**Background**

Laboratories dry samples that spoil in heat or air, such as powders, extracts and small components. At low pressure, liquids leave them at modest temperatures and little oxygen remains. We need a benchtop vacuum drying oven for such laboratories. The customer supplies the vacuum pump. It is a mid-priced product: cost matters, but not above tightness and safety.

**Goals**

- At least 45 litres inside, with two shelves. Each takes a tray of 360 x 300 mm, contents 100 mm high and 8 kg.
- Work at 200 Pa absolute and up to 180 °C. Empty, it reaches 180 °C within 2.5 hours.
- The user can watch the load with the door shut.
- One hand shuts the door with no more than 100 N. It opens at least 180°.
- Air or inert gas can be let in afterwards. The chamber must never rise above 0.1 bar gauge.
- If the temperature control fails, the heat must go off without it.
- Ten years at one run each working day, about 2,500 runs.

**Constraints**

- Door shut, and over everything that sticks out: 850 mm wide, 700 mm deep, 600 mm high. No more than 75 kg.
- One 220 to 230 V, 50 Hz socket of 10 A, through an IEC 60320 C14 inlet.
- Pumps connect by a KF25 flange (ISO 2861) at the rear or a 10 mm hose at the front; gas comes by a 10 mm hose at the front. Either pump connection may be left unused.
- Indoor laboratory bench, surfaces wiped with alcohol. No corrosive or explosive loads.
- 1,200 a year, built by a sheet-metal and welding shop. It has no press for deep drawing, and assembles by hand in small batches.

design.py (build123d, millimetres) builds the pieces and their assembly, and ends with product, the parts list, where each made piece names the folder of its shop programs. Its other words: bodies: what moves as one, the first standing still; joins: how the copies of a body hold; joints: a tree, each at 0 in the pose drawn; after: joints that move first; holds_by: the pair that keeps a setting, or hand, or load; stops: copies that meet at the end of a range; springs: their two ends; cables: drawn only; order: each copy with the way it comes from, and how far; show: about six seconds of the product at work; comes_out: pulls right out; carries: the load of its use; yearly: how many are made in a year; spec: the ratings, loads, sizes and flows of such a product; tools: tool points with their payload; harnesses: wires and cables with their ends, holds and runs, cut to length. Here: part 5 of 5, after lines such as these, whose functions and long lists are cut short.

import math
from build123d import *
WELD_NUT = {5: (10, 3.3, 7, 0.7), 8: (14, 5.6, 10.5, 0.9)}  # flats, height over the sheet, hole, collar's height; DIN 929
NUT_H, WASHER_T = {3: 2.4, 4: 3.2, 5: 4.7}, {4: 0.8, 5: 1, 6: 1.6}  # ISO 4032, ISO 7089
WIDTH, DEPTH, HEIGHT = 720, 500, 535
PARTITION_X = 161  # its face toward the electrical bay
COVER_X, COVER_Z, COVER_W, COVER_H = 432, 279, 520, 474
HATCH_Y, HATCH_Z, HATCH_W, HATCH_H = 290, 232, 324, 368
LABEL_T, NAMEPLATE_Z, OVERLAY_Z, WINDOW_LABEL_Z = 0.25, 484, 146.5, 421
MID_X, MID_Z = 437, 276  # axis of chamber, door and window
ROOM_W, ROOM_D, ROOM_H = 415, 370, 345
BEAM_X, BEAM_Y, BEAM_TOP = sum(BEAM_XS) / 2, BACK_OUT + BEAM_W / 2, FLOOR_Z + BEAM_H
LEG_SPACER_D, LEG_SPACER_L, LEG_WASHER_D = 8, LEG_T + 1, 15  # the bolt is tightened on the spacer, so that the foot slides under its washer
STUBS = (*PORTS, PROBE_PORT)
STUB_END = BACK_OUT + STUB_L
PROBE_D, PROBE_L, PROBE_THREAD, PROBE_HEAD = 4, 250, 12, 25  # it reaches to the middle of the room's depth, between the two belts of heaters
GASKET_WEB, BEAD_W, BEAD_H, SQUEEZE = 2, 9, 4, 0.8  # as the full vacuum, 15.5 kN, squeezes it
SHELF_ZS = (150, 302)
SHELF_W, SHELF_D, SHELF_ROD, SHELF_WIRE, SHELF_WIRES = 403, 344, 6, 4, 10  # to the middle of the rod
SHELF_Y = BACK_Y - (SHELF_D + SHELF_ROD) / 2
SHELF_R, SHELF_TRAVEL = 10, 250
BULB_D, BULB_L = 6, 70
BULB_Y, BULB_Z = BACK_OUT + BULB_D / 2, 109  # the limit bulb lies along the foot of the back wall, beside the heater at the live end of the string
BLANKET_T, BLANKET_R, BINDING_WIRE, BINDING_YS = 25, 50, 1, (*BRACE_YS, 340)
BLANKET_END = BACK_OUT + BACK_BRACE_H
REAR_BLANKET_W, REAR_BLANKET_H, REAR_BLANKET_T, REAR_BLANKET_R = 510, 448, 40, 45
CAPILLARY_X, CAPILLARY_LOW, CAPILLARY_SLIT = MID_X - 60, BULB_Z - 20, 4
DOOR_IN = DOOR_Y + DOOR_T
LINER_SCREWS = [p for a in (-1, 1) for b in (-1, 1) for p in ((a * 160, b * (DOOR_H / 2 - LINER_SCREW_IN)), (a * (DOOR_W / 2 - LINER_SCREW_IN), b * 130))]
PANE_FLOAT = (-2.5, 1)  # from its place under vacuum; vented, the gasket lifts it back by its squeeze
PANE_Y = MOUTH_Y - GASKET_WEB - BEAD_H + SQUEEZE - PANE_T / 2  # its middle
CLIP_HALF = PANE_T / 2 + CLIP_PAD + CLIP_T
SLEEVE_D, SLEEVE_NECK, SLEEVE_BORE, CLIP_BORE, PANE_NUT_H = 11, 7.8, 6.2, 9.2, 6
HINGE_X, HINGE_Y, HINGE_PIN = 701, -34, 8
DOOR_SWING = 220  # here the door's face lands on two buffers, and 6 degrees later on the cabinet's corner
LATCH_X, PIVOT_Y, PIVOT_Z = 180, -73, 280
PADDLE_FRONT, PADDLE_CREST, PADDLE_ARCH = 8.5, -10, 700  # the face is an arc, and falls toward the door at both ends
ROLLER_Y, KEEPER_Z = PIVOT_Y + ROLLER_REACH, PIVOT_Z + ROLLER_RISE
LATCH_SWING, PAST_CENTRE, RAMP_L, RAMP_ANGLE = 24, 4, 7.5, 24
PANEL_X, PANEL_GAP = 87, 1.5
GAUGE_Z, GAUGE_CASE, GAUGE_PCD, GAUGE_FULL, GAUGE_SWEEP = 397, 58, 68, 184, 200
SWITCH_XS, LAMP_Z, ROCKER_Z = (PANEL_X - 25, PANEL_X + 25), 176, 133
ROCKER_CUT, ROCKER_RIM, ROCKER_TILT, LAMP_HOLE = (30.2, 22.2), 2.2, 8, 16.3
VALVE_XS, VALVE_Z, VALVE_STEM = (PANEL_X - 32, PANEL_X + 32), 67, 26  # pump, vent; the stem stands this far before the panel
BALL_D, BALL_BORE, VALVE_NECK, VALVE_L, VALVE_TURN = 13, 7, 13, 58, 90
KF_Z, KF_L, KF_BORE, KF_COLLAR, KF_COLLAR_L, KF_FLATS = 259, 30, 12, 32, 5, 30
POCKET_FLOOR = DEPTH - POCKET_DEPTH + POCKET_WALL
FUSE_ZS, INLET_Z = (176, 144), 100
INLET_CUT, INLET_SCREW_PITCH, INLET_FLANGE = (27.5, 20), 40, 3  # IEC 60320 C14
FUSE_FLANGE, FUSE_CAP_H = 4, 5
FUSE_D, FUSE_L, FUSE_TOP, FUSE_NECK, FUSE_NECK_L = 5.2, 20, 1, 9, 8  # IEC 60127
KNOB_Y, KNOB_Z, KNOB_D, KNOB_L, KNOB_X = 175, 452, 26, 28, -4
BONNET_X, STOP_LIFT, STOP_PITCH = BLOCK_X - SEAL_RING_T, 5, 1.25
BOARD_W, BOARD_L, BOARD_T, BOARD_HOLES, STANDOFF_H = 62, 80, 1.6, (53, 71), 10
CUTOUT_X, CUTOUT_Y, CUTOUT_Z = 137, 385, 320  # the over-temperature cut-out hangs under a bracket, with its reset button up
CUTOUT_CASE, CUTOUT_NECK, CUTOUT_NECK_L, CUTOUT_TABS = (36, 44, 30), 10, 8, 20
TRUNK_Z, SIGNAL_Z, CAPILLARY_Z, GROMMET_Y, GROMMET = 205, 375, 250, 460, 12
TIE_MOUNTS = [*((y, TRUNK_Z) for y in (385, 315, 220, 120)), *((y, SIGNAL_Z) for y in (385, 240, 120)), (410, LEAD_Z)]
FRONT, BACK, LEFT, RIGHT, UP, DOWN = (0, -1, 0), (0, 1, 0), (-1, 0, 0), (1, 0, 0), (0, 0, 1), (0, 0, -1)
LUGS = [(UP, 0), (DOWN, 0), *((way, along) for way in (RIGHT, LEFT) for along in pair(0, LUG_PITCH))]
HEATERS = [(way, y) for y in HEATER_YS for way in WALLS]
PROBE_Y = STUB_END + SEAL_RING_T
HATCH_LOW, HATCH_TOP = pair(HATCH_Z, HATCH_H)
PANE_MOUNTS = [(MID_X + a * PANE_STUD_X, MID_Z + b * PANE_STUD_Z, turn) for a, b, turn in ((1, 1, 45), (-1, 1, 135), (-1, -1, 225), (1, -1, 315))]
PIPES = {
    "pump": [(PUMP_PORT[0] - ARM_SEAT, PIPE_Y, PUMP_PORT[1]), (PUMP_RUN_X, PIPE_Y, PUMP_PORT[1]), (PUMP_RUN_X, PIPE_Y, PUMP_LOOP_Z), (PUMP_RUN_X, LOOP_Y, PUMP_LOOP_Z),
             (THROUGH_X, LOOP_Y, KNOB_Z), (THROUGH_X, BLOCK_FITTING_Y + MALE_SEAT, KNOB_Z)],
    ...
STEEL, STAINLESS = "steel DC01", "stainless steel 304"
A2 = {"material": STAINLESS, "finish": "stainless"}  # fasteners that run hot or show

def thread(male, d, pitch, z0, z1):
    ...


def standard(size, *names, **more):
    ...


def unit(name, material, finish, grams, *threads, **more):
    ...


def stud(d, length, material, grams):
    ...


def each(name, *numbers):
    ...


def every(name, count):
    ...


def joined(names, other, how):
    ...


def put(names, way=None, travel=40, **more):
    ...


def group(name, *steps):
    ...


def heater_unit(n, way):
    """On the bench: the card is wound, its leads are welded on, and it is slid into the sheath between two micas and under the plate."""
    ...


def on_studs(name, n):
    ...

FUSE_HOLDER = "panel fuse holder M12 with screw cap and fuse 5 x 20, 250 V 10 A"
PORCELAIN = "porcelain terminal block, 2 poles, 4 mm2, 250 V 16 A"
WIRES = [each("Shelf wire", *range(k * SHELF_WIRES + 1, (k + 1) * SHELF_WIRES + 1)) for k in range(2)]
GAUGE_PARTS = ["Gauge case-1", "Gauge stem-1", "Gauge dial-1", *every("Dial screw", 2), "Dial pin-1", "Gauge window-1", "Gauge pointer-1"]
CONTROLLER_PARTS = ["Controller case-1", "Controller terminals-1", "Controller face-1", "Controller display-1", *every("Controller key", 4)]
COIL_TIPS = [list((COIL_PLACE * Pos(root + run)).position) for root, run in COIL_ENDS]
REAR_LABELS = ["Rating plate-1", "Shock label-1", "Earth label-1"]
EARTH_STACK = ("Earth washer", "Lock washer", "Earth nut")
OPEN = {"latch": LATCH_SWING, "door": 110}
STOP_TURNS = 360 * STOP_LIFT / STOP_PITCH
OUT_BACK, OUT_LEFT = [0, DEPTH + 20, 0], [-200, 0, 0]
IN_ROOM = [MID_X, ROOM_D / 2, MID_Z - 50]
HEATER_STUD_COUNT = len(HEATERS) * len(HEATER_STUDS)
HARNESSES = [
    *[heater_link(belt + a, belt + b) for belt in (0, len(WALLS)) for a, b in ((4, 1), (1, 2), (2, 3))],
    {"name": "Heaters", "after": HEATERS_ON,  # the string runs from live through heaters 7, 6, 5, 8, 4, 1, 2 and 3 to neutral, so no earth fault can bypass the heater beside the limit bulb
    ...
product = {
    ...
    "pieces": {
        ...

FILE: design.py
        "Fuse cap": unit(FUSE_HOLDER, "bakelite", "black plastic", 2, thread(True, FUSE_NECK, 1, FUSE_FLANGE, FUSE_FLANGE - FUSE_NECK_L)),
        "Fuse link": unit(FUSE_HOLDER, "steatite ceramic", "white ceramic", 1),
        "Fuse nut": unit(FUSE_HOLDER, "pa6", "black plastic", 0.4, thread(False, 12, 1, 0, 3)),
        "Porcelain block": unit(PORCELAIN, "porcelain", "white ceramic", 18),
        "Porcelain clamp": unit(PORCELAIN, "brass", "brass", 5),
        "Star washer": unit("serrated lock washer M4, DIN 6798 A, 4.3 x 8 x 0.5", "zinc steel", "zinc steel", 0.14),
        "Pane nut": unit("all-metal lock nut M6, DIN 980 V", "zinc steel", "zinc steel", 2.5, thread(False, 6, 1, 0, PANE_NUT_H)),
        "Tie mount": unit("self-adhesive cable tie mount 20 x 20, nylon, 85 C", "pa66", "white plastic", 0.9),
        "Lock washer": unit("spring lock washer M4, DIN 127 B, 4.1 x 7.6 x 0.9", "zinc steel", "zinc steel", 0.19),
        "Triac": unit("triac BTA26-600B, 600 V 25 A, insulated TOP3", "epoxy", "black plastic", 4.5),
        "Standoff": unit("male-female hexagon standoff M3 x 10 + 5, 5.5 across flats, brass", "brass", "brass", 2, thread(True, 3, 0.5, 0, -5), thread(False, 3, 0.5, STANDOFF_H, STANDOFF_H - 6)),
        "Grommet": unit("silicone grommet, 200 C, hole 12, bore 8, flange 15, for 1 mm sheet", "silicone", "black rubber", 0.5),
        "Pipe grommet": unit("silicone grommet, 200 C, hole 16, bore 13, flange 19, for 1 mm sheet", "silicone", "black rubber", 0.8),
        "Weld nut": unit("hexagon weld nut M8, DIN 929", "mild steel S235", "steel", 6, thread(False, 8, 1.25, -WELD_NUT[8][3], WELD_NUT[8][1])),
        "Chamber nut": unit("hexagon weld nut M5, DIN 929, stainless A2", STAINLESS, "stainless", 2, thread(False, 5, 0.8, -WELD_NUT[5][3], WELD_NUT[5][1])),
        "Panel spacer": unit("aluminium round spacer M4 x 10, plain, outside 8", "aluminium", "aluminium", 1),
        "Leg spacer": unit(f"stainless round spacer M5 x {LEG_SPACER_L}, plain, outside {LEG_SPACER_D}", STAINLESS, "stainless", 0.9),
        "Leg washer": unit(f"large washer M5, ISO 7093, 5.3 x {LEG_WASHER_D} x {WASHER_T[5]}, stainless A2", STAINLESS, "stainless", 1.2),
        "Heater stud": stud(5, 12, STAINLESS, 1.7),
        "Clamp stud": stud(4, 16, STAINLESS, 1.4),
        "Shield stud": stud(4, 12, "mild steel S235", 1),
        "Earth stud": stud(4, 12, "mild steel S235", 1),
        "Panel stud": stud(4, 20, "mild steel S235", 1.7),
        "Pane stud": stud(6, 30, "mild steel S235", 5.6),
        **standard("ISO7045 M3x6", "Liner screw", "Triac screw", "Board screw"),
        **standard("ISO7045 M3x8", "Gauge screw"),
        **standard("ISO7045 M4x6", "Terminal screw", **A2),
        **standard("ISO7045 M4x8", "Cover screw", "Hatch screw", "Chamber earth screw"),
        **standard("ISO7045 M4x12", "Partition screw"),
        **standard("ISO7045 M5x12", "Lug screw", **A2),
        **standard("ISO7045 M6x16", "Rest screw"),
        **standard("TAPPING 3.5x13", "Handle screw"),
        **standard("ISO10642 M3x10", "Inlet screw", **A2),
        **standard("ISO10642 M4x10", "Hinge screw", **A2),
        **standard("ISO4762 M5x12", "Block screw"),
        **standard("ISO4017 M5x12", "Earth post"),
        **standard("ISO4017 M5x12", "Leg bolt", **A2),
        **standard("ISO4026 M4x5", "Set screw"),
        **standard("ISO4032 M3", "Inlet nut", "Gauge nut"),
        **standard("ISO4032 M4", "Panel nut", "Earth nut"),
        **standard("ISO4032 M4", "Clamp nut", **A2),
        **standard("ISO10511 M4", "Shield nut"),
        **standard("ISO4032 M5", "Earth post nut"),
        **standard("ISO4032 M5", "Heater nut", **A2),
        **standard("ISO4035 M8", "Keeper nut"),
        **standard("ISO4035 M10x0.75", "Bush nut", "Thermostat nut"),
        **standard("DIN1587 M5", "Dome nut"),
        **standard("CLINCH M3", "Liner nut"),
        **standard("CLINCH M4", "Cover nut", "Hatch nut", "Partition nut", "Leg nut"),
        **standard("CLINCH M5", "Base nut"),
        **standard("ISO7089 M4", "Earth washer"),
        **standard("ISO7089 M4", "Clip washer", **A2),
        **standard("ISO7089 M5", "Earth post washer"),
        **standard("ISO7089 M6", "Rest washer", "Pane washer"),
        **standard("DIN137 M6", "Wave washer"),
        **standard("ISO2338 4x18", "Roller pin"),
        **standard("ORING 6x2", "Seat seal", material="rubber FKM"),
        **standard("ORING 6x1.5", "Stem seal", material="rubber FKM"),
    },
    "bodies": {
        "cabinet": ["Front frame-1"],
        "door": ["Door pan-1", "Door liner-1", *every("Liner screw", 8), *every("Liner nut", 8), "Shield-1", *every("Shield strip", 2), *every("Shield stud", 6), *every("Shield nut", 6),
                 *every("Pane stud", 4), *every("Pane spring", 4), *every("Pane sleeve", 4), *every("Pane washer", 4), *every("Pane nut", 4), "Pane rest-1", "Rest washer-1", "Wave washer-1", "Rest screw-1",
                 "Warning label-1", "Window label-1", *every("Hinge block", 2), *every("Hinge pin", 2),
                 "Handle base-1", "Latch plate-1", *every("Handle screw", 2), "Latch spring-1"],
        "pane": ["Pane-1", *every("Pane clip", 4), *every("Pane pad", 4)],
        "paddle": ["Paddle-1", "Hook-1", *every("Paddle pin", 2)],
        "roller": ["Keeper roller-1"],
        "lower shelf": ["Shelf frame-1", *WIRES[0]],
        "upper shelf": ["Shelf frame-2", *WIRES[1]],
        "pump ball": ["Valve ball-1", "Wing handle-1"],
        "vent ball": ["Valve ball-2", "Wing handle-2"],
        "spindle": ["Spindle-1", "Seat seal-1", "Stem seal-1", "Coupling-1", "Valve rod-1", "Knob-1", *every("Set screw", 3)],
        "power rocker": ["Rocker-1"],
        "heat rocker": ["Rocker-2"],
        "pointer": ["Gauge pointer-1"],
    },
    "joins": [
        # Cabinet: laps are spot welded, butts and plates MIG stitched, studs stud welded
        *joined(["Base-1", "Shell-1", "Partition-1", "Keeper plate-1", *every("Hinge plate", 2), *every("Panel lug", 4), *every("Seam strip", 2)], "Front frame-1", "weld"),
        *joined(["Base-1", "Rear panel-1", "Partition-1", "Hatch ledge-1", *every("Seam strip", 2)], "Shell-1", "weld"),
        *joined(["Rear panel-1", "Partition-1", "Base beam-1", *every("Weld nut", 4), *each("Earth stud", 1, 4)], "Base-1", "weld"),
        *joined(["Valve shelf-1", "Thermostat bracket-1", "Base beam-1", "Earth stud-3"], "Partition-1", "weld"),
        *joined(every("Hatch hook", 2), "Hatch-1", "weld"),
        *joined(["Nozzle plate-1", *every("Panel stud", 4), "Earth stud-2"], "Control panel-1", "weld"),
        *joined(["Cover ledge-1", "Port plate-1"], "Rear panel-1", "weld"), ["Weld nut-5", "Keeper plate-1", "weld"],
        *joined(each("Cover nut", 1, 2), "Base-1", "press"), *joined(every("Base nut", 2), "Base beam-1", "press"),
        *joined(each("Cover nut", 3, 4), "Cover ledge-1", "press"),
        *joined(every("Hatch nut", 2), "Hatch ledge-1", "press"),
        *joined(every("Partition nut", 3), "Partition-1", "press"),
        # Chamber: TIG, unbroken on the vacuum side, stitched outside, but unbroken again round the rings' corners; shelves are resistance welded
        *joined(["Chamber lip-1", "Chamber back-1", *every("Roof brace", 4), *every("Side brace", 4), *every("Shelf rail", 4), *every("Chamber lug", 6), *every("Heater stud", HEATER_STUD_COUNT), "Clamp stud-3"], "Chamber wrapper-1", "weld"),
        *[[f"Side brace-{side + k}", f"Roof brace-{roof + k}", "weld"] for k in (0, 1) for side in (1, 3) for roof in (1, 3)],
        *joined([*every("Back brace", 2), *every("Port stub", len(STUBS)), *each("Chamber nut", 7, 8), *each("Clamp stud", 1, 2)], "Chamber back-1", "weld"),
        *[[f"Chamber nut-{n}", f"Chamber lug-{n}", "weld"] for n in range(1, 7)], ["Leg nut-1", "Chamber leg-1", "press"],
        *joined(WIRES[0], "Shelf frame-1", "weld"), *joined(WIRES[1], "Shelf frame-2", "weld"),
        ["Gasket-1", "Chamber lip-1", "snap"], ["Gasket-1", "Front frame-1", "snap"],
        *[[f"Heater ribbon-{n}", f"Heater card-{n}", "tie"] for n in range(1, len(HEATERS) + 1)],
        *joined(["Roof brace-4", "Side brace-4"], "Lead bush-1", "glue"),  # with silicate cement, for 1,000 C
        *joined(every("Binding wire", len(BINDING_YS)), "Chamber blanket-1", "tie"), ["Rear blanket-1", "Base beam-1", "rests"], ["Blanket plug-1", "Rear blanket-1", "rests"],
        # Door and latch; the pads are bonded with silicone adhesive, and the hook is keyed on the two knurled pins
        *joined([*every("Hinge block", 2), *every("Shield stud", 6), *every("Pane stud", 4)], "Door pan-1", "weld"),
        *joined(every("Pane pad", 4), "Pane-1", "glue"),
        *[[f"Pane clip-{n}", f"Pane pad-{n}", "glue"] for n in (1, 2, 3, 4)],
        *joined(every("Liner nut", 8), "Door pan-1", "press"), *joined(every("Paddle pin", 2), "Paddle-1", "press"),
        ["Roller pin-1", "Keeper-1", "press"], ["Hinge bush-1", "Lower hinge-1", "press"], ["Hinge bush-2", "Upper hinge-1", "press"],
        *joined(every("Door buffer", 2), "Front frame-1", "glue"),
        # Each fitting's nut swages an olive onto its tube, and can be undone; nut and olive are drawn in one with the fitting
        *joined(["Elbow-1", "Male connector-1"], "Pump pipe-1", "crimp"), *joined(["Male connector-3", "Female connector-1"], "Nozzle pipe-1", "crimp"),
        *joined(["Male connector-2", "Female connector-3"], "Port pipe-1", "crimp"), *joined(["Elbow-2", "Tee-1"], "Vent pipe-1", "crimp"),
        *joined(["Tee-1", "Female connector-2"], "Gas pipe-1", "crimp"), *joined(["Tee-1", "Female connector-4"], "Gauge pipe-1", "crimp"),
        ["Dust cap-1", "KF port-1", "snap"], ["Power pocket-1", "Rear panel-1", "snap"], ["Triac-1", "Triac board-1", "solder"],
        *joined(every("Rocker housing", 2), "Control panel-1", "snap"), *joined([*every("Grommet", 3), *every("Pipe grommet", 2)], "Partition-1", "snap"),
        *joined(["Nameplate-1", "Switch overlay-1"], "Control panel-1", "glue"), *joined(["Warning label-1", "Window label-1"], "Door pan-1", "glue"),
        *joined(REAR_LABELS, "Rear panel-1", "glue"), ["Supply label-1", "Power pocket-1", "glue"], *joined(["Knob label-1", "Hatch label-1"], "Shell-1", "glue"),
        *joined(every("Tie mount", len(TIE_MOUNTS)), "Partition-1", "glue"),
        # Lamps, gauge and controller come joined; the keys, which work switches, are drawn fixed
        *[[f"Lamp lens-{n}", f"Lamp body-{n}", "press"] for n in (1, 2)],
        ["Gauge window-1", "Gauge case-1", "crimp"], ["Dial pin-1", "Gauge dial-1", "press"],
        ["Controller terminals-1", "Controller case-1", "press"], ["Controller clamp-1", "Controller case-1", "snap"],
        *joined(["Controller face-1", "Controller display-1", *every("Controller key", 4)], "Controller case-1", "glue"),
    ],
    "joints": [
        {"name": "door", "type": "hinge", "on": "cabinet", "moves": "door", "at": [HINGE_X, HINGE_Y, MID_Z], "axis": UP, "range": [0, DOOR_SWING], "after": {"latch": LATCH_SWING}, "holds_by": "hand"},
        {"name": "latch", "type": "hinge", "on": "door", "moves": "paddle", "at": [LATCH_X, PIVOT_Y, PIVOT_Z], "axis": LEFT, "range": [0, LATCH_SWING]},
        {"name": "pane", "type": "slide", "on": "door", "moves": "pane", "at": [MID_X, PANE_Y, MID_Z], "axis": BACK, "range": PANE_FLOAT, "after": OPEN},  # it also tilts on its springs
        {"name": "roller", "type": "hinge", "on": "cabinet", "moves": "roller", "at": [LATCH_X, ROLLER_Y, KEEPER_Z], "axis": RIGHT},
        *[{"name": name, "type": "slide", "on": "cabinet", "moves": name, "at": [MID_X, SHELF_Y, z], "axis": FRONT, "range": [0, SHELF_D], "after": OPEN, "comes_out": True}
          for name, z in zip(("lower shelf", "upper shelf"), SHELF_ZS)],  # past half way a shelf droops against the rails' upper legs, and at the end the hand carries it
        *[{"name": f"{name} valve", "type": "hinge", "on": "cabinet", "moves": f"{name} ball", "at": [x, -VALVE_STEM, VALVE_Z], "axis": UP, "range": [0, VALVE_TURN], "holds_by": [f"Valve seat-{2 * n}", f"Valve ball-{n}"]}
          for n, name, x in zip((1, 2), ("pump", "vent"), VALVE_XS)],
        {"name": "stop valve", "type": "screw", "on": "cabinet", "moves": "spindle", "at": [BONNET_X, KNOB_Y, KNOB_Z], "axis": LEFT, "pitch": STOP_PITCH, "range": [0, STOP_TURNS]},
        *[{"name": f"{name} switch", "type": "hinge", "on": "cabinet", "moves": f"{name} rocker", "at": [x, -LABEL_T - ROCKER_RIM / 2, ROCKER_Z], "axis": LEFT, "range": [0, 2 * ROCKER_TILT],
           "holds_by": [f"Rocker housing-{n}", f"Rocker-{n}"]} for n, name, x in zip((1, 2), ("power", "heat"), SWITCH_XS)],
        {"name": "gauge", "type": "hinge", "on": "cabinet", "moves": "pointer", "at": [PANEL_X, -3, GAUGE_Z], "axis": BACK, "range": [0, GAUGE_SWEEP], "holds_by": "load"},
    ],
    "stops": [
        {"joint": "door", "at": 0, "between": ["Pane-1", "Gasket-1"]},  # a sprung stop, which gives 0.1 as the latch passes centre
        *[{"joint": "door", "at": DOOR_SWING, "between": ["Door pan-1", buffer]} for buffer in every("Door buffer", 2)],
        {"joint": "latch", "at": 0, "between": ["Hook-1", "Handle base-1"]},
        {"joint": "latch", "at": LATCH_SWING, "between": ["Hook-1", "Latch plate-1"]},
        {"joint": "pane", "at": PANE_FLOAT[0], "between": ["Pane clip-1", "Pane sleeve-1"]},
        {"joint": "pane", "at": PANE_FLOAT[1], "between": ["Pane clip-1", "Pane washer-1"]},
        {"joint": "lower shelf", "at": 0, "between": ["Shelf frame-1", "Chamber back-1"]},
        {"joint": "upper shelf", "at": 0, "between": ["Shelf frame-2", "Chamber back-1"]},
        {"joint": "stop valve", "at": 0, "between": ["Spindle-1", "Valve block-1"]},
        {"joint": "stop valve", "at": STOP_TURNS, "between": ["Spindle-1", "Bonnet-1"]},
        *[{"joint": f"{name} valve", "at": at, "between": [f"Wing handle-{n}", f"Valve body-{n}"]} for n, name in ((1, "pump"), (2, "vent")) for at in (0, VALVE_TURN)],
        {"joint": "gauge", "at": GAUGE_SWEEP, "between": ["Gauge pointer-1", "Dial pin-1"]},
    ],
    "springs": [
        *[{"copy": f"Pane spring-{n}", "from": ["door", [x, DOOR_IN, z]], "to": ["pane", [x, PANE_Y - CLIP_HALF, z]]} for n, (x, z, turn) in enumerate(PANE_MOUNTS, 1)],
        {"copy": "Latch spring-1", "from": ["door", COIL_TIPS[0]], "to": ["paddle", COIL_TIPS[1]]},
    ],
    "tools": [{"on": f"Shelf frame-{n}", "at": [MID_X, SHELF_Y, z + SHELF_ROD / 2 + SHELF_WIRE], "payload_kg": 10} for n, z in enumerate(SHELF_ZS, 1)],
    "carries": [{"on": wires, "newtons": 100} for wires in WIRES],
    # Supply: 220 V 50 Hz, 6.5 A at the C14 inlet, a 10 A fuse in each pole, then the two-pole power rocker; harnesses Live, Neutral and Mains, 1.5 mm2.
    # Controller (5 W; its set point ramps at 100 K an hour, and ends at 200 C) and power lamp: behind the power rocker; harness Panel, 1 mm2.
    # Heaters (1,400 W, 6.4 A, eight in series): two-pole heat rocker, triac board, two-pole limit thermostat (it stays open until it is reset by hand), porcelain block; harnesses Mains, Heaters and the links.
    # Heat lamp: across the heaters at the porcelain block; harness Mains, 1 mm2.
    # Triac board: 12 V 15 mA from the controller's output, on a twisted pair. Pt100, in the chamber: its own screened three-core lead to the controller's input; harness Signals.
    # Earth: from the inlet to a stud of its own in the welded cabinet; panel and chamber are bonded to further studs, the rear post bears on masked metal, and star washers bite through the covers' coat.
    "cables": [{"d": 1.5, "finish": "stainless", "through": [["cabinet", list(at), list(way)] for at, way in (  # the limit thermostat's capillary
        ((MID_X - BULB_L / 2, BULB_Y, BULB_Z), LEFT), *(((CAPILLARY_X, y, CAPILLARY_LOW), BACK) for y in (BLANKET_END, BLANKET_END + REAR_BLANKET_T)),
        ((CAPILLARY_X, GROMMET_Y, 130), UP), ((260, GROMMET_Y, CAPILLARY_Z), LEFT), ((PARTITION_X, GROMMET_Y, CAPILLARY_Z), LEFT),
        ((CUTOUT_X, 445, 280), UP), ((CUTOUT_X, CUTOUT_Y + CUTOUT_CASE[1] / 2, CUTOUT_Z - 10), FRONT))]}],
    "harnesses": HARNESSES,
    "order": [
        # The cabinet is welded, then coated
        group("frame", put("Front frame-1"), put(["Keeper plate-1", *every("Hinge plate", 2), *every("Panel lug", 4), *every("Seam strip", 2)], BACK, 60), put("Weld nut-5", BACK, 60)),
        group("partition", put("Partition-1"), put(["Valve shelf-1", "Thermostat bracket-1", "Earth stud-3"], LEFT), put(every("Partition nut", 3), RIGHT)),
        group("rear", put("Cover ledge-1"), put(each("Cover nut", 3, 4), FRONT), put("Rear panel-1", BACK), put("Port plate-1", FRONT)),
        group("beam", put("Base beam-1"), put(every("Base nut", 2), DOWN)),
        group("shell", put("Hatch ledge-1"), put(every("Hatch nut", 2), RIGHT), put("Shell-1", UP, HEIGHT)),
        put("Base-1"), put([*every("Weld nut", 4), *each("Earth stud", 1, 4)], UP, 60), put(each("Cover nut", 1, 2), FRONT, DEPTH), put("@beam", UP, 60),
        put("@partition", UP, 60), put("@frame", FRONT, 80), put("@rear", BACK), put("@shell", UP, HEIGHT),
        *[put([f"Foot-{n}", f"Foot stud-{n}"], DOWN) for n in (1, 2, 3, 4)],
        put([*every("Grommet", 3), *every("Pipe grommet", 2)], path=[[-20, 0, 0], [0, -22, 0], OUT_LEFT]),
        # The chamber is welded, faced and leak-tested, then takes its heaters, the felt round its neck and its blanket
        *[step for n, (way, y) in enumerate(HEATERS, 1) for step in heater_unit(n, way)],
        group("back", put("Chamber back-1"), put(each("Chamber nut", 7, 8), FRONT), put(each("Clamp stud", 1, 2), BACK)),
        *[group(f"lug {n}", put(f"Chamber lug-{n}"), put(f"Chamber nut-{n}", BACK)) for n in range(1, 7)],
        group("chamber", put("Chamber wrapper-1"),
              *[put(on_studs("Heater stud", n), way) for n, (way, y) in enumerate(HEATERS, 1)], put("Clamp stud-3", DOWN),
              put(every("Shelf rail", 4), FRONT, ROOM_D), put("Chamber lip-1", FRONT), put("@back", BACK),
              put(every("Port stub", len(STUBS)), BACK), put(every("Back brace", 2), BACK, 100),
              *[put(f"@lug {n}", way) for n, (way, along) in enumerate(LUGS, 1)],
              put(each("Roof brace", 1, 2), UP), put(each("Roof brace", 3, 4), DOWN), put(each("Side brace", 1, 2), RIGHT), put(each("Side brace", 3, 4), LEFT),
              put("Lead bush-1", BACK, 120), *[put(names, way) for n, (way, y) in enumerate(HEATERS, 1) for names in (f"@heater {n}", on_studs("Disc spring", n), on_studs("Heater nut", n))],
              *[put(name, DOWN) for name in ("Lead clip-1", "Clip washer-1", "Clamp washer-3", "Clamp nut-3")], put(every("Lug pad", 6), FRONT), put("Neck packing-1", in_place="wound"),
              put("Chamber blanket-1", in_place="wound"), put(every("Binding wire", len(BINDING_YS)), in_place="tied")),
        # The wrapped chamber, with its pads taped on, slides in from behind on a board, which brings its lugs to their holes
        # and is drawn out once lugs and legs are screwed; its stainless screws take anti-seize paste
        put("@chamber", path=[[0, 30, 0], [COVER_X - MID_X, 0, COVER_Z - MID_Z], OUT_BACK]), put(every("Lug screw", 6), FRONT), group("leg", put("Chamber leg-1"), put("Leg nut-1", FRONT)),
        put(every("Leg pad", 2), path=[[0, 20, 0], [0, 0, 50], OUT_BACK]), *[put(name, path=[[0, 40, 0], [0, 0, 50], OUT_BACK]) for name in ("@leg", "Chamber leg-2")],
        put(every("Leg spacer", 2), path=[[0, 0, 60], OUT_BACK]),
        *[step for name in ("Leg washer", "Leg bolt") for step in (put(each(name, 1, 2), BACK, 160), put(each(name, 3, 4), path=[[0, 0, 60], OUT_BACK]))],
        *[put(f"{name}-4", path=[[0, 0, 60], OUT_BACK]) for name in EARTH_STACK], *[put(name, path=[[0, 30, 0], [0, 0, 30], OUT_BACK]) for name in ("Lock washer-5", "Chamber earth screw-1")],

        put("Rear blanket-1", path=[[0, STUB_END - BLANKET_END + 1, 0], [COVER_X - MID_X, 0, COVER_Z - BEAM_TOP - REAR_BLANKET_H / 2], OUT_BACK]),
        # The limit bulb is threaded through its grommet and the board's window, and clamped in plain sight until the spring washers lie flat
        *[put(names, BACK, 160) for names in ("Thermostat bulb-1", "Bulb saddle-1", each("Clamp washer", 1, 2), each("Clamp nut", 1, 2), "Blanket plug-1")],
        put(["Sealing ring-4", *every("Elbow", 2)], BACK, 120), put("Probe-1", BACK, DEPTH - PROBE_Y + PROBE_L),
        # The electrical bay; the triac sits on heat-conducting paste
        group("triac", put("Heat sink-1"), put(["Triac-1", *every("Standoff", 4)], LEFT), put("Triac screw-1", LEFT), put("Triac board-1", LEFT), put(every("Board screw", 4), LEFT)),
        put("@triac", LEFT, 180), put(["Porcelain block-1", *every("Porcelain clamp", 2)], LEFT, 180), put(every("Partition screw", 3), LEFT, 180),
        put("Limit thermostat-1", path=[[0, 0, -20], OUT_LEFT]), put("Thermostat nut-1", path=[[0, 0, 20], OUT_LEFT]),
        put(every("Tie mount", len(TIE_MOUNTS)), path=[[-60, 0, 0], [0, 25, 0], OUT_LEFT]),
        put("Earth post-1", path=[[0, -80, 0], OUT_LEFT]), put("Earth post nut-1", BACK), put("Earth post washer-1", BACK), put("Dome nut-1", BACK),
        put("Vent pipe-1", path=[[-100, 0, 0], [0, -30, 0], OUT_LEFT]),  # its loop passes where the fuse holders will stand
        group("pocket", put("Power pocket-1"), put(["Mains inlet-1", "Supply label-1", *every("Fuse holder", 2)], BACK, 70), put(every("Inlet screw", 2), BACK), put([*every("Inlet nut", 2), *every("Fuse nut", 2)], FRONT, 50)),
        put("@pocket", BACK, 70), *[put(f"{name}-1", path=[[0, 0, 50], OUT_LEFT]) for name in EARTH_STACK],
        # The vacuum lines, from the back to the front; the set screws take thread locker
        put("KF port-1", BACK), *[put(name, path=[[0, -70, 0], OUT_LEFT]) for name in ("Bulkhead nut-3", "Flat seal-3", "Female connector-3")],
        put("Pump pipe-1", path=[[-115, 0, 0], [0, -30, 0], [0, 0, -145], OUT_LEFT]),
        put("Port pipe-1", path=[[0, -30, 0], [-50, 0, 0], [0, 0, -80], OUT_LEFT]),
        group("bonnet", put("Spindle-1"), put("Seat seal-1", RIGHT), put("Stem seal-1", LEFT, 60), put("Bonnet-1", LEFT, 70), put("Coupling-1", LEFT), put("Set screw-1", DOWN)),
        group("block", put("Valve block-1"), put("Bonnet seal-1", LEFT), put("@bonnet", LEFT, 60), put(each("Sealing ring", 1, 2), BACK), put(each("Male connector", 1, 2), BACK),
              put("Sealing ring-3", FRONT), put("Male connector-3", FRONT)),
        put("@block", FRONT, 240), put(every("Block screw", 2), path=[[0, 0, -70], OUT_LEFT]),
        put("Rod bush-1", LEFT), put("Bush nut-1", path=[[20, 0, 0], [0, 0, -90], OUT_LEFT]), put("Valve rod-1", LEFT, 80), put("Set screw-2", path=[[0, 0, -80], OUT_LEFT]),
        put("Knob-1", LEFT), put("Set screw-3", DOWN),
        # The control panel is built on the bench, where its three pipes are swaged on; the last two nuts, at the tee and at the block, are tightened through the hatch
        group("tee", put("Tee-1"), put("Gas pipe-1", FRONT), put("Gauge pipe-1", UP)),
        group("panel", put("Control panel-1"), put(["Nozzle plate-1", *every("Panel stud", 4), "Earth stud-2"], BACK), put(["Nameplate-1", "Switch overlay-1"], FRONT),
              *[put([f"Valve body-{n}", f"Valve ball-{n}", f"Valve packing-{n}", f"Wing handle-{n}", *each("Valve seat", 2 * n - 1, 2 * n)], FRONT) for n in (1, 2)],
              put(each("Bulkhead nut", 1, 2), BACK), put(GAUGE_PARTS, FRONT, 110), put(every("Gauge screw", 3), FRONT, 70), put(every("Gauge nut", 3), BACK, 60),
              put(each("Flat seal", 1, 2, 4), BACK, 60), put(each("Female connector", 1, 2, 4), BACK, 60),
              *[put([f"Rocker housing-{n}", f"Rocker-{n}"], FRONT, 100) for n in (1, 2)],
              *[put([f"Lamp body-{n}", f"Lamp lens-{n}"], FRONT, 100) for n in (1, 2)], put(every("Lamp nut", 2), BACK, 80),
              put(CONTROLLER_PARTS, FRONT, 150), put(["Controller clamp-1", *every("Panel spacer", 4)], BACK, 100), put("Nozzle pipe-1", BACK, 100), put("@tee", BACK, 150)),
        put("@panel", FRONT, 260),
        put(each("Panel nut", 1, 2), path=[[0, 12, 0], [0, 0, 30], [0, 120, 0], OUT_LEFT]), put(each("Panel nut", 3, 4), path=[[0, 12, 0], [0, 0, -185], [0, 130, 0], OUT_LEFT]),
        *[put(f"{name}-{n}", path=[*moves, OUT_LEFT]) for name in EARTH_STACK for n, moves in ((2, [[0, 160, 0]]), (3, [[-60, 0, 0], [0, 110, 0]]))],
        # Gasket, shelves, keeper and door
        put("Gasket-1", FRONT),
        *[step for n, name in enumerate(("lower shelf", "upper shelf")) for step in (group(name, put(f"Shelf frame-{n + 1}"), put(WIRES[n], UP)), put(f"@{name}", FRONT, 440))],
        group("keeper", put("Keeper-1"), put("Keeper roller-1", FRONT), put("Roller pin-1", LEFT), put("Keeper nut-1", BACK)),
        group("lower hinge", put("Lower hinge-1"), put("Hinge bush-1", DOWN)), group("upper hinge", put("Upper hinge-1"), put("Hinge bush-2", UP)),
        put("@keeper", FRONT, 80), put("@lower hinge", FRONT, 80), put("@upper hinge", FRONT, 80), put(every("Hinge screw", 6), FRONT, 80), put(["Thrust washer-1", *every("Door buffer", 2)], FRONT),
        group("pane", put("Pane-1"), *[put(f"{name}-{n}", (math.cos(math.radians(turn)), 0, math.sin(math.radians(turn)))) for n, (x, z, turn) in enumerate(PANE_MOUNTS, 1) for name in ("Pane pad", "Pane clip")]),
        group("door", put("Door pan-1"), put([*every("Shield stud", 6), *every("Pane stud", 4)], BACK, 50),
              put("Hinge block-1", path=[[0, 0, 80], [-20, 0, 0], [0, 50, 0]]), put("Hinge block-2", path=[[0, 0, -80], [-20, 0, 0], [0, 50, 0]]),
              *[put(f"Liner nut-{n}", path=[[0, -5, 0], [-x / 10, 0, -z / 10], [0, 50, 0]]) for n, (x, z) in enumerate(LINER_SCREWS, 1)],
              put("Shield-1", BACK, 50), put(every("Shield strip", 2), BACK, 50), put(every("Shield nut", 6), BACK, 50),
              put("Latch plate-1", path=[[0, 5, 0], [20, 0, 0], [0, 50, 0]]), put("Handle base-1", FRONT), put(every("Handle screw", 2), BACK, 60),
              put("Pane rest-1", path=[[0, 0, 20], [0, 50, 0]]), put("Rest washer-1", DOWN), put("Wave washer-1", DOWN), put("Rest screw-1", DOWN),
              put(every("Pane sleeve", 4), BACK, 50), put(every("Pane spring", 4), BACK, 50), put("@pane", BACK, 50), put(every("Pane washer", 4), BACK), put(every("Pane nut", 4), BACK),
              put("Door liner-1", BACK), put(every("Liner screw", 8), BACK), put(["Warning label-1", "Window label-1"], FRONT, 50)),
        put("@door", turn={"at": [HINGE_X, HINGE_Y, MID_Z], "axis": UP, "angle": 90}, path=[[0, -60, 0]]),
        put("Hinge pin-1", DOWN), put("Hinge pin-2", UP),
        # The hook is threaded in with the paddle raised, and the pivot pin takes the spring
        group("paddle", put("Paddle-1"), put(["Hook-1", "Latch spring-1"], BACK), put("Paddle pin-2", LEFT)),
        put("@paddle", turn={"at": [LATCH_X, PIVOT_Y, PIVOT_Z], "axis": LEFT, "angle": LATCH_SWING}, path=[[0, -23, 10.5], [0, -60, 0]]), put("Paddle pin-1", LEFT),
        # Covers, fuses and labels
        put("Rear cover-1", BACK), put(every("Star washer", 4), BACK), put(every("Cover screw", 4), BACK),
        put(every("Fuse link", 2), BACK, 50), put(every("Fuse cap", 2), BACK), put([*REAR_LABELS, "Dust cap-1"], BACK), put("Knob label-1", LEFT),
        group("hatch", put("Hatch-1"), put(every("Hatch hook", 2), RIGHT)),
        put("@hatch", turn={"at": [0, HATCH_Y, HATCH_LOW], "axis": FRONT, "angle": 3}, path=[[0, 0, 12], [-40, 0, 0]]), put(each("Star washer", 5, 6), LEFT), put(every("Hatch screw", 2), LEFT),
        put("Hatch label-1", LEFT),
    ],
    "show": [
        {"move": {"vent valve": VALVE_TURN, "stop valve": STOP_TURNS, "gauge": GAUGE_SWEEP, "pane": -SQUEEZE}, "seconds": 0.7},
        {"move": {"latch": LATCH_SWING, "roller": -90}, "seconds": 0.3},
        {"move": {"door": OPEN["door"], "pane": PANE_FLOAT[1]}, "seconds": 1},
        {"move": {"lower shelf": SHELF_TRAVEL, "upper shelf": SHELF_TRAVEL / 2}, "seconds": 0.7},
        {"move": {"lower shelf": 0, "upper shelf": 0}, "seconds": 0.7},
        {"move": {"door": 0, "pane": -SQUEEZE}, "seconds": 1},
        {"move": {"latch": 0, "roller": 0, "vent valve": 0, "stop valve": 0}, "seconds": 0.7},
        {"move": {"pump valve": VALVE_TURN, "gauge": 0, "pane": 0}, "seconds": 0.7},
        {"move": {"power switch": 2 * ROCKER_TILT, "heat switch": 2 * ROCKER_TILT}, "seconds": 0.2},
        {"light": True, "seconds": 0.6},
    ],
    "spec": {
        "size": [WIDTH - KNOB_X + KNOB_L, DEPTH + KF_L + 1 - PIVOT_Y + PADDLE_FRONT, HEIGHT],  # over knob, port and paddle
        "grams": 64000,
        "volts": 220, "watts": 1400, "mbar": 1.33, "range_c": [35, 200],
        "hot": {name: 380 for name in every("Heater ribbon", len(HEATERS))},  # at the end of a warm-up to 200 C in the chamber, with both shelves fully laden
        # The vacuum is rough, so copper lines and brass valves serve. The door has no interlock: the vacuum itself locks it.
        # Gas let in cannot build up pressure: the pane lifts on its springs at 0.02 bar.
        "vacuum": ["Chamber wrapper-1", "Chamber back-1", "Chamber lip-1", "Pane-1", "Gasket-1", *every("Port stub", len(STUBS)), "Probe-1", "Valve block-1", "KF port-1", *(f"{name.title()} pipe-1" for name in PIPES)],
        "mates": [["KF port-1", "KF25 flange", [PANEL_X, DEPTH + KF_L, KF_Z], BACK],
                  *[[f"Valve body-{n}", "hose nozzle 10", [x, -VALVE_L, VALVE_Z], FRONT] for n, x in enumerate(VALVE_XS, 1)],
                  ["Mains inlet-1", "IEC 60320 C14", [PANEL_X, POCKET_FLOOR + INLET_FLANGE, INLET_Z], BACK]],
        "loads": [{"in": "Chamber wrapper-1", "bar": -1}, {"joint": "latch", "newtons": 200}],
        "flows": [  # the 1 bar presses from outside, on a vacuum
            {"of": "air", "bar": 1, "in": IN_ROOM, "out": [VALVE_XS[0], 3 - VALVE_L, VALVE_Z], "open": {"pump valve": VALVE_TURN}, "shut": {"pump valve": 0}, "bore": 6},
            {"of": "air", "bar": 1, "in": [VALVE_XS[1], 3 - VALVE_L, VALVE_Z], "out": IN_ROOM, "open": {"vent valve": VALVE_TURN}, "shut": {"vent valve": 0}, "bore": 6},
            {"of": "air", "bar": 1, "in": IN_ROOM, "out": [PANEL_X, DEPTH + KF_L - 6, KF_Z], "open": {"stop valve": STOP_TURNS}, "shut": {"stop valve": 0}, "bore": 4},
        ],
    },
}
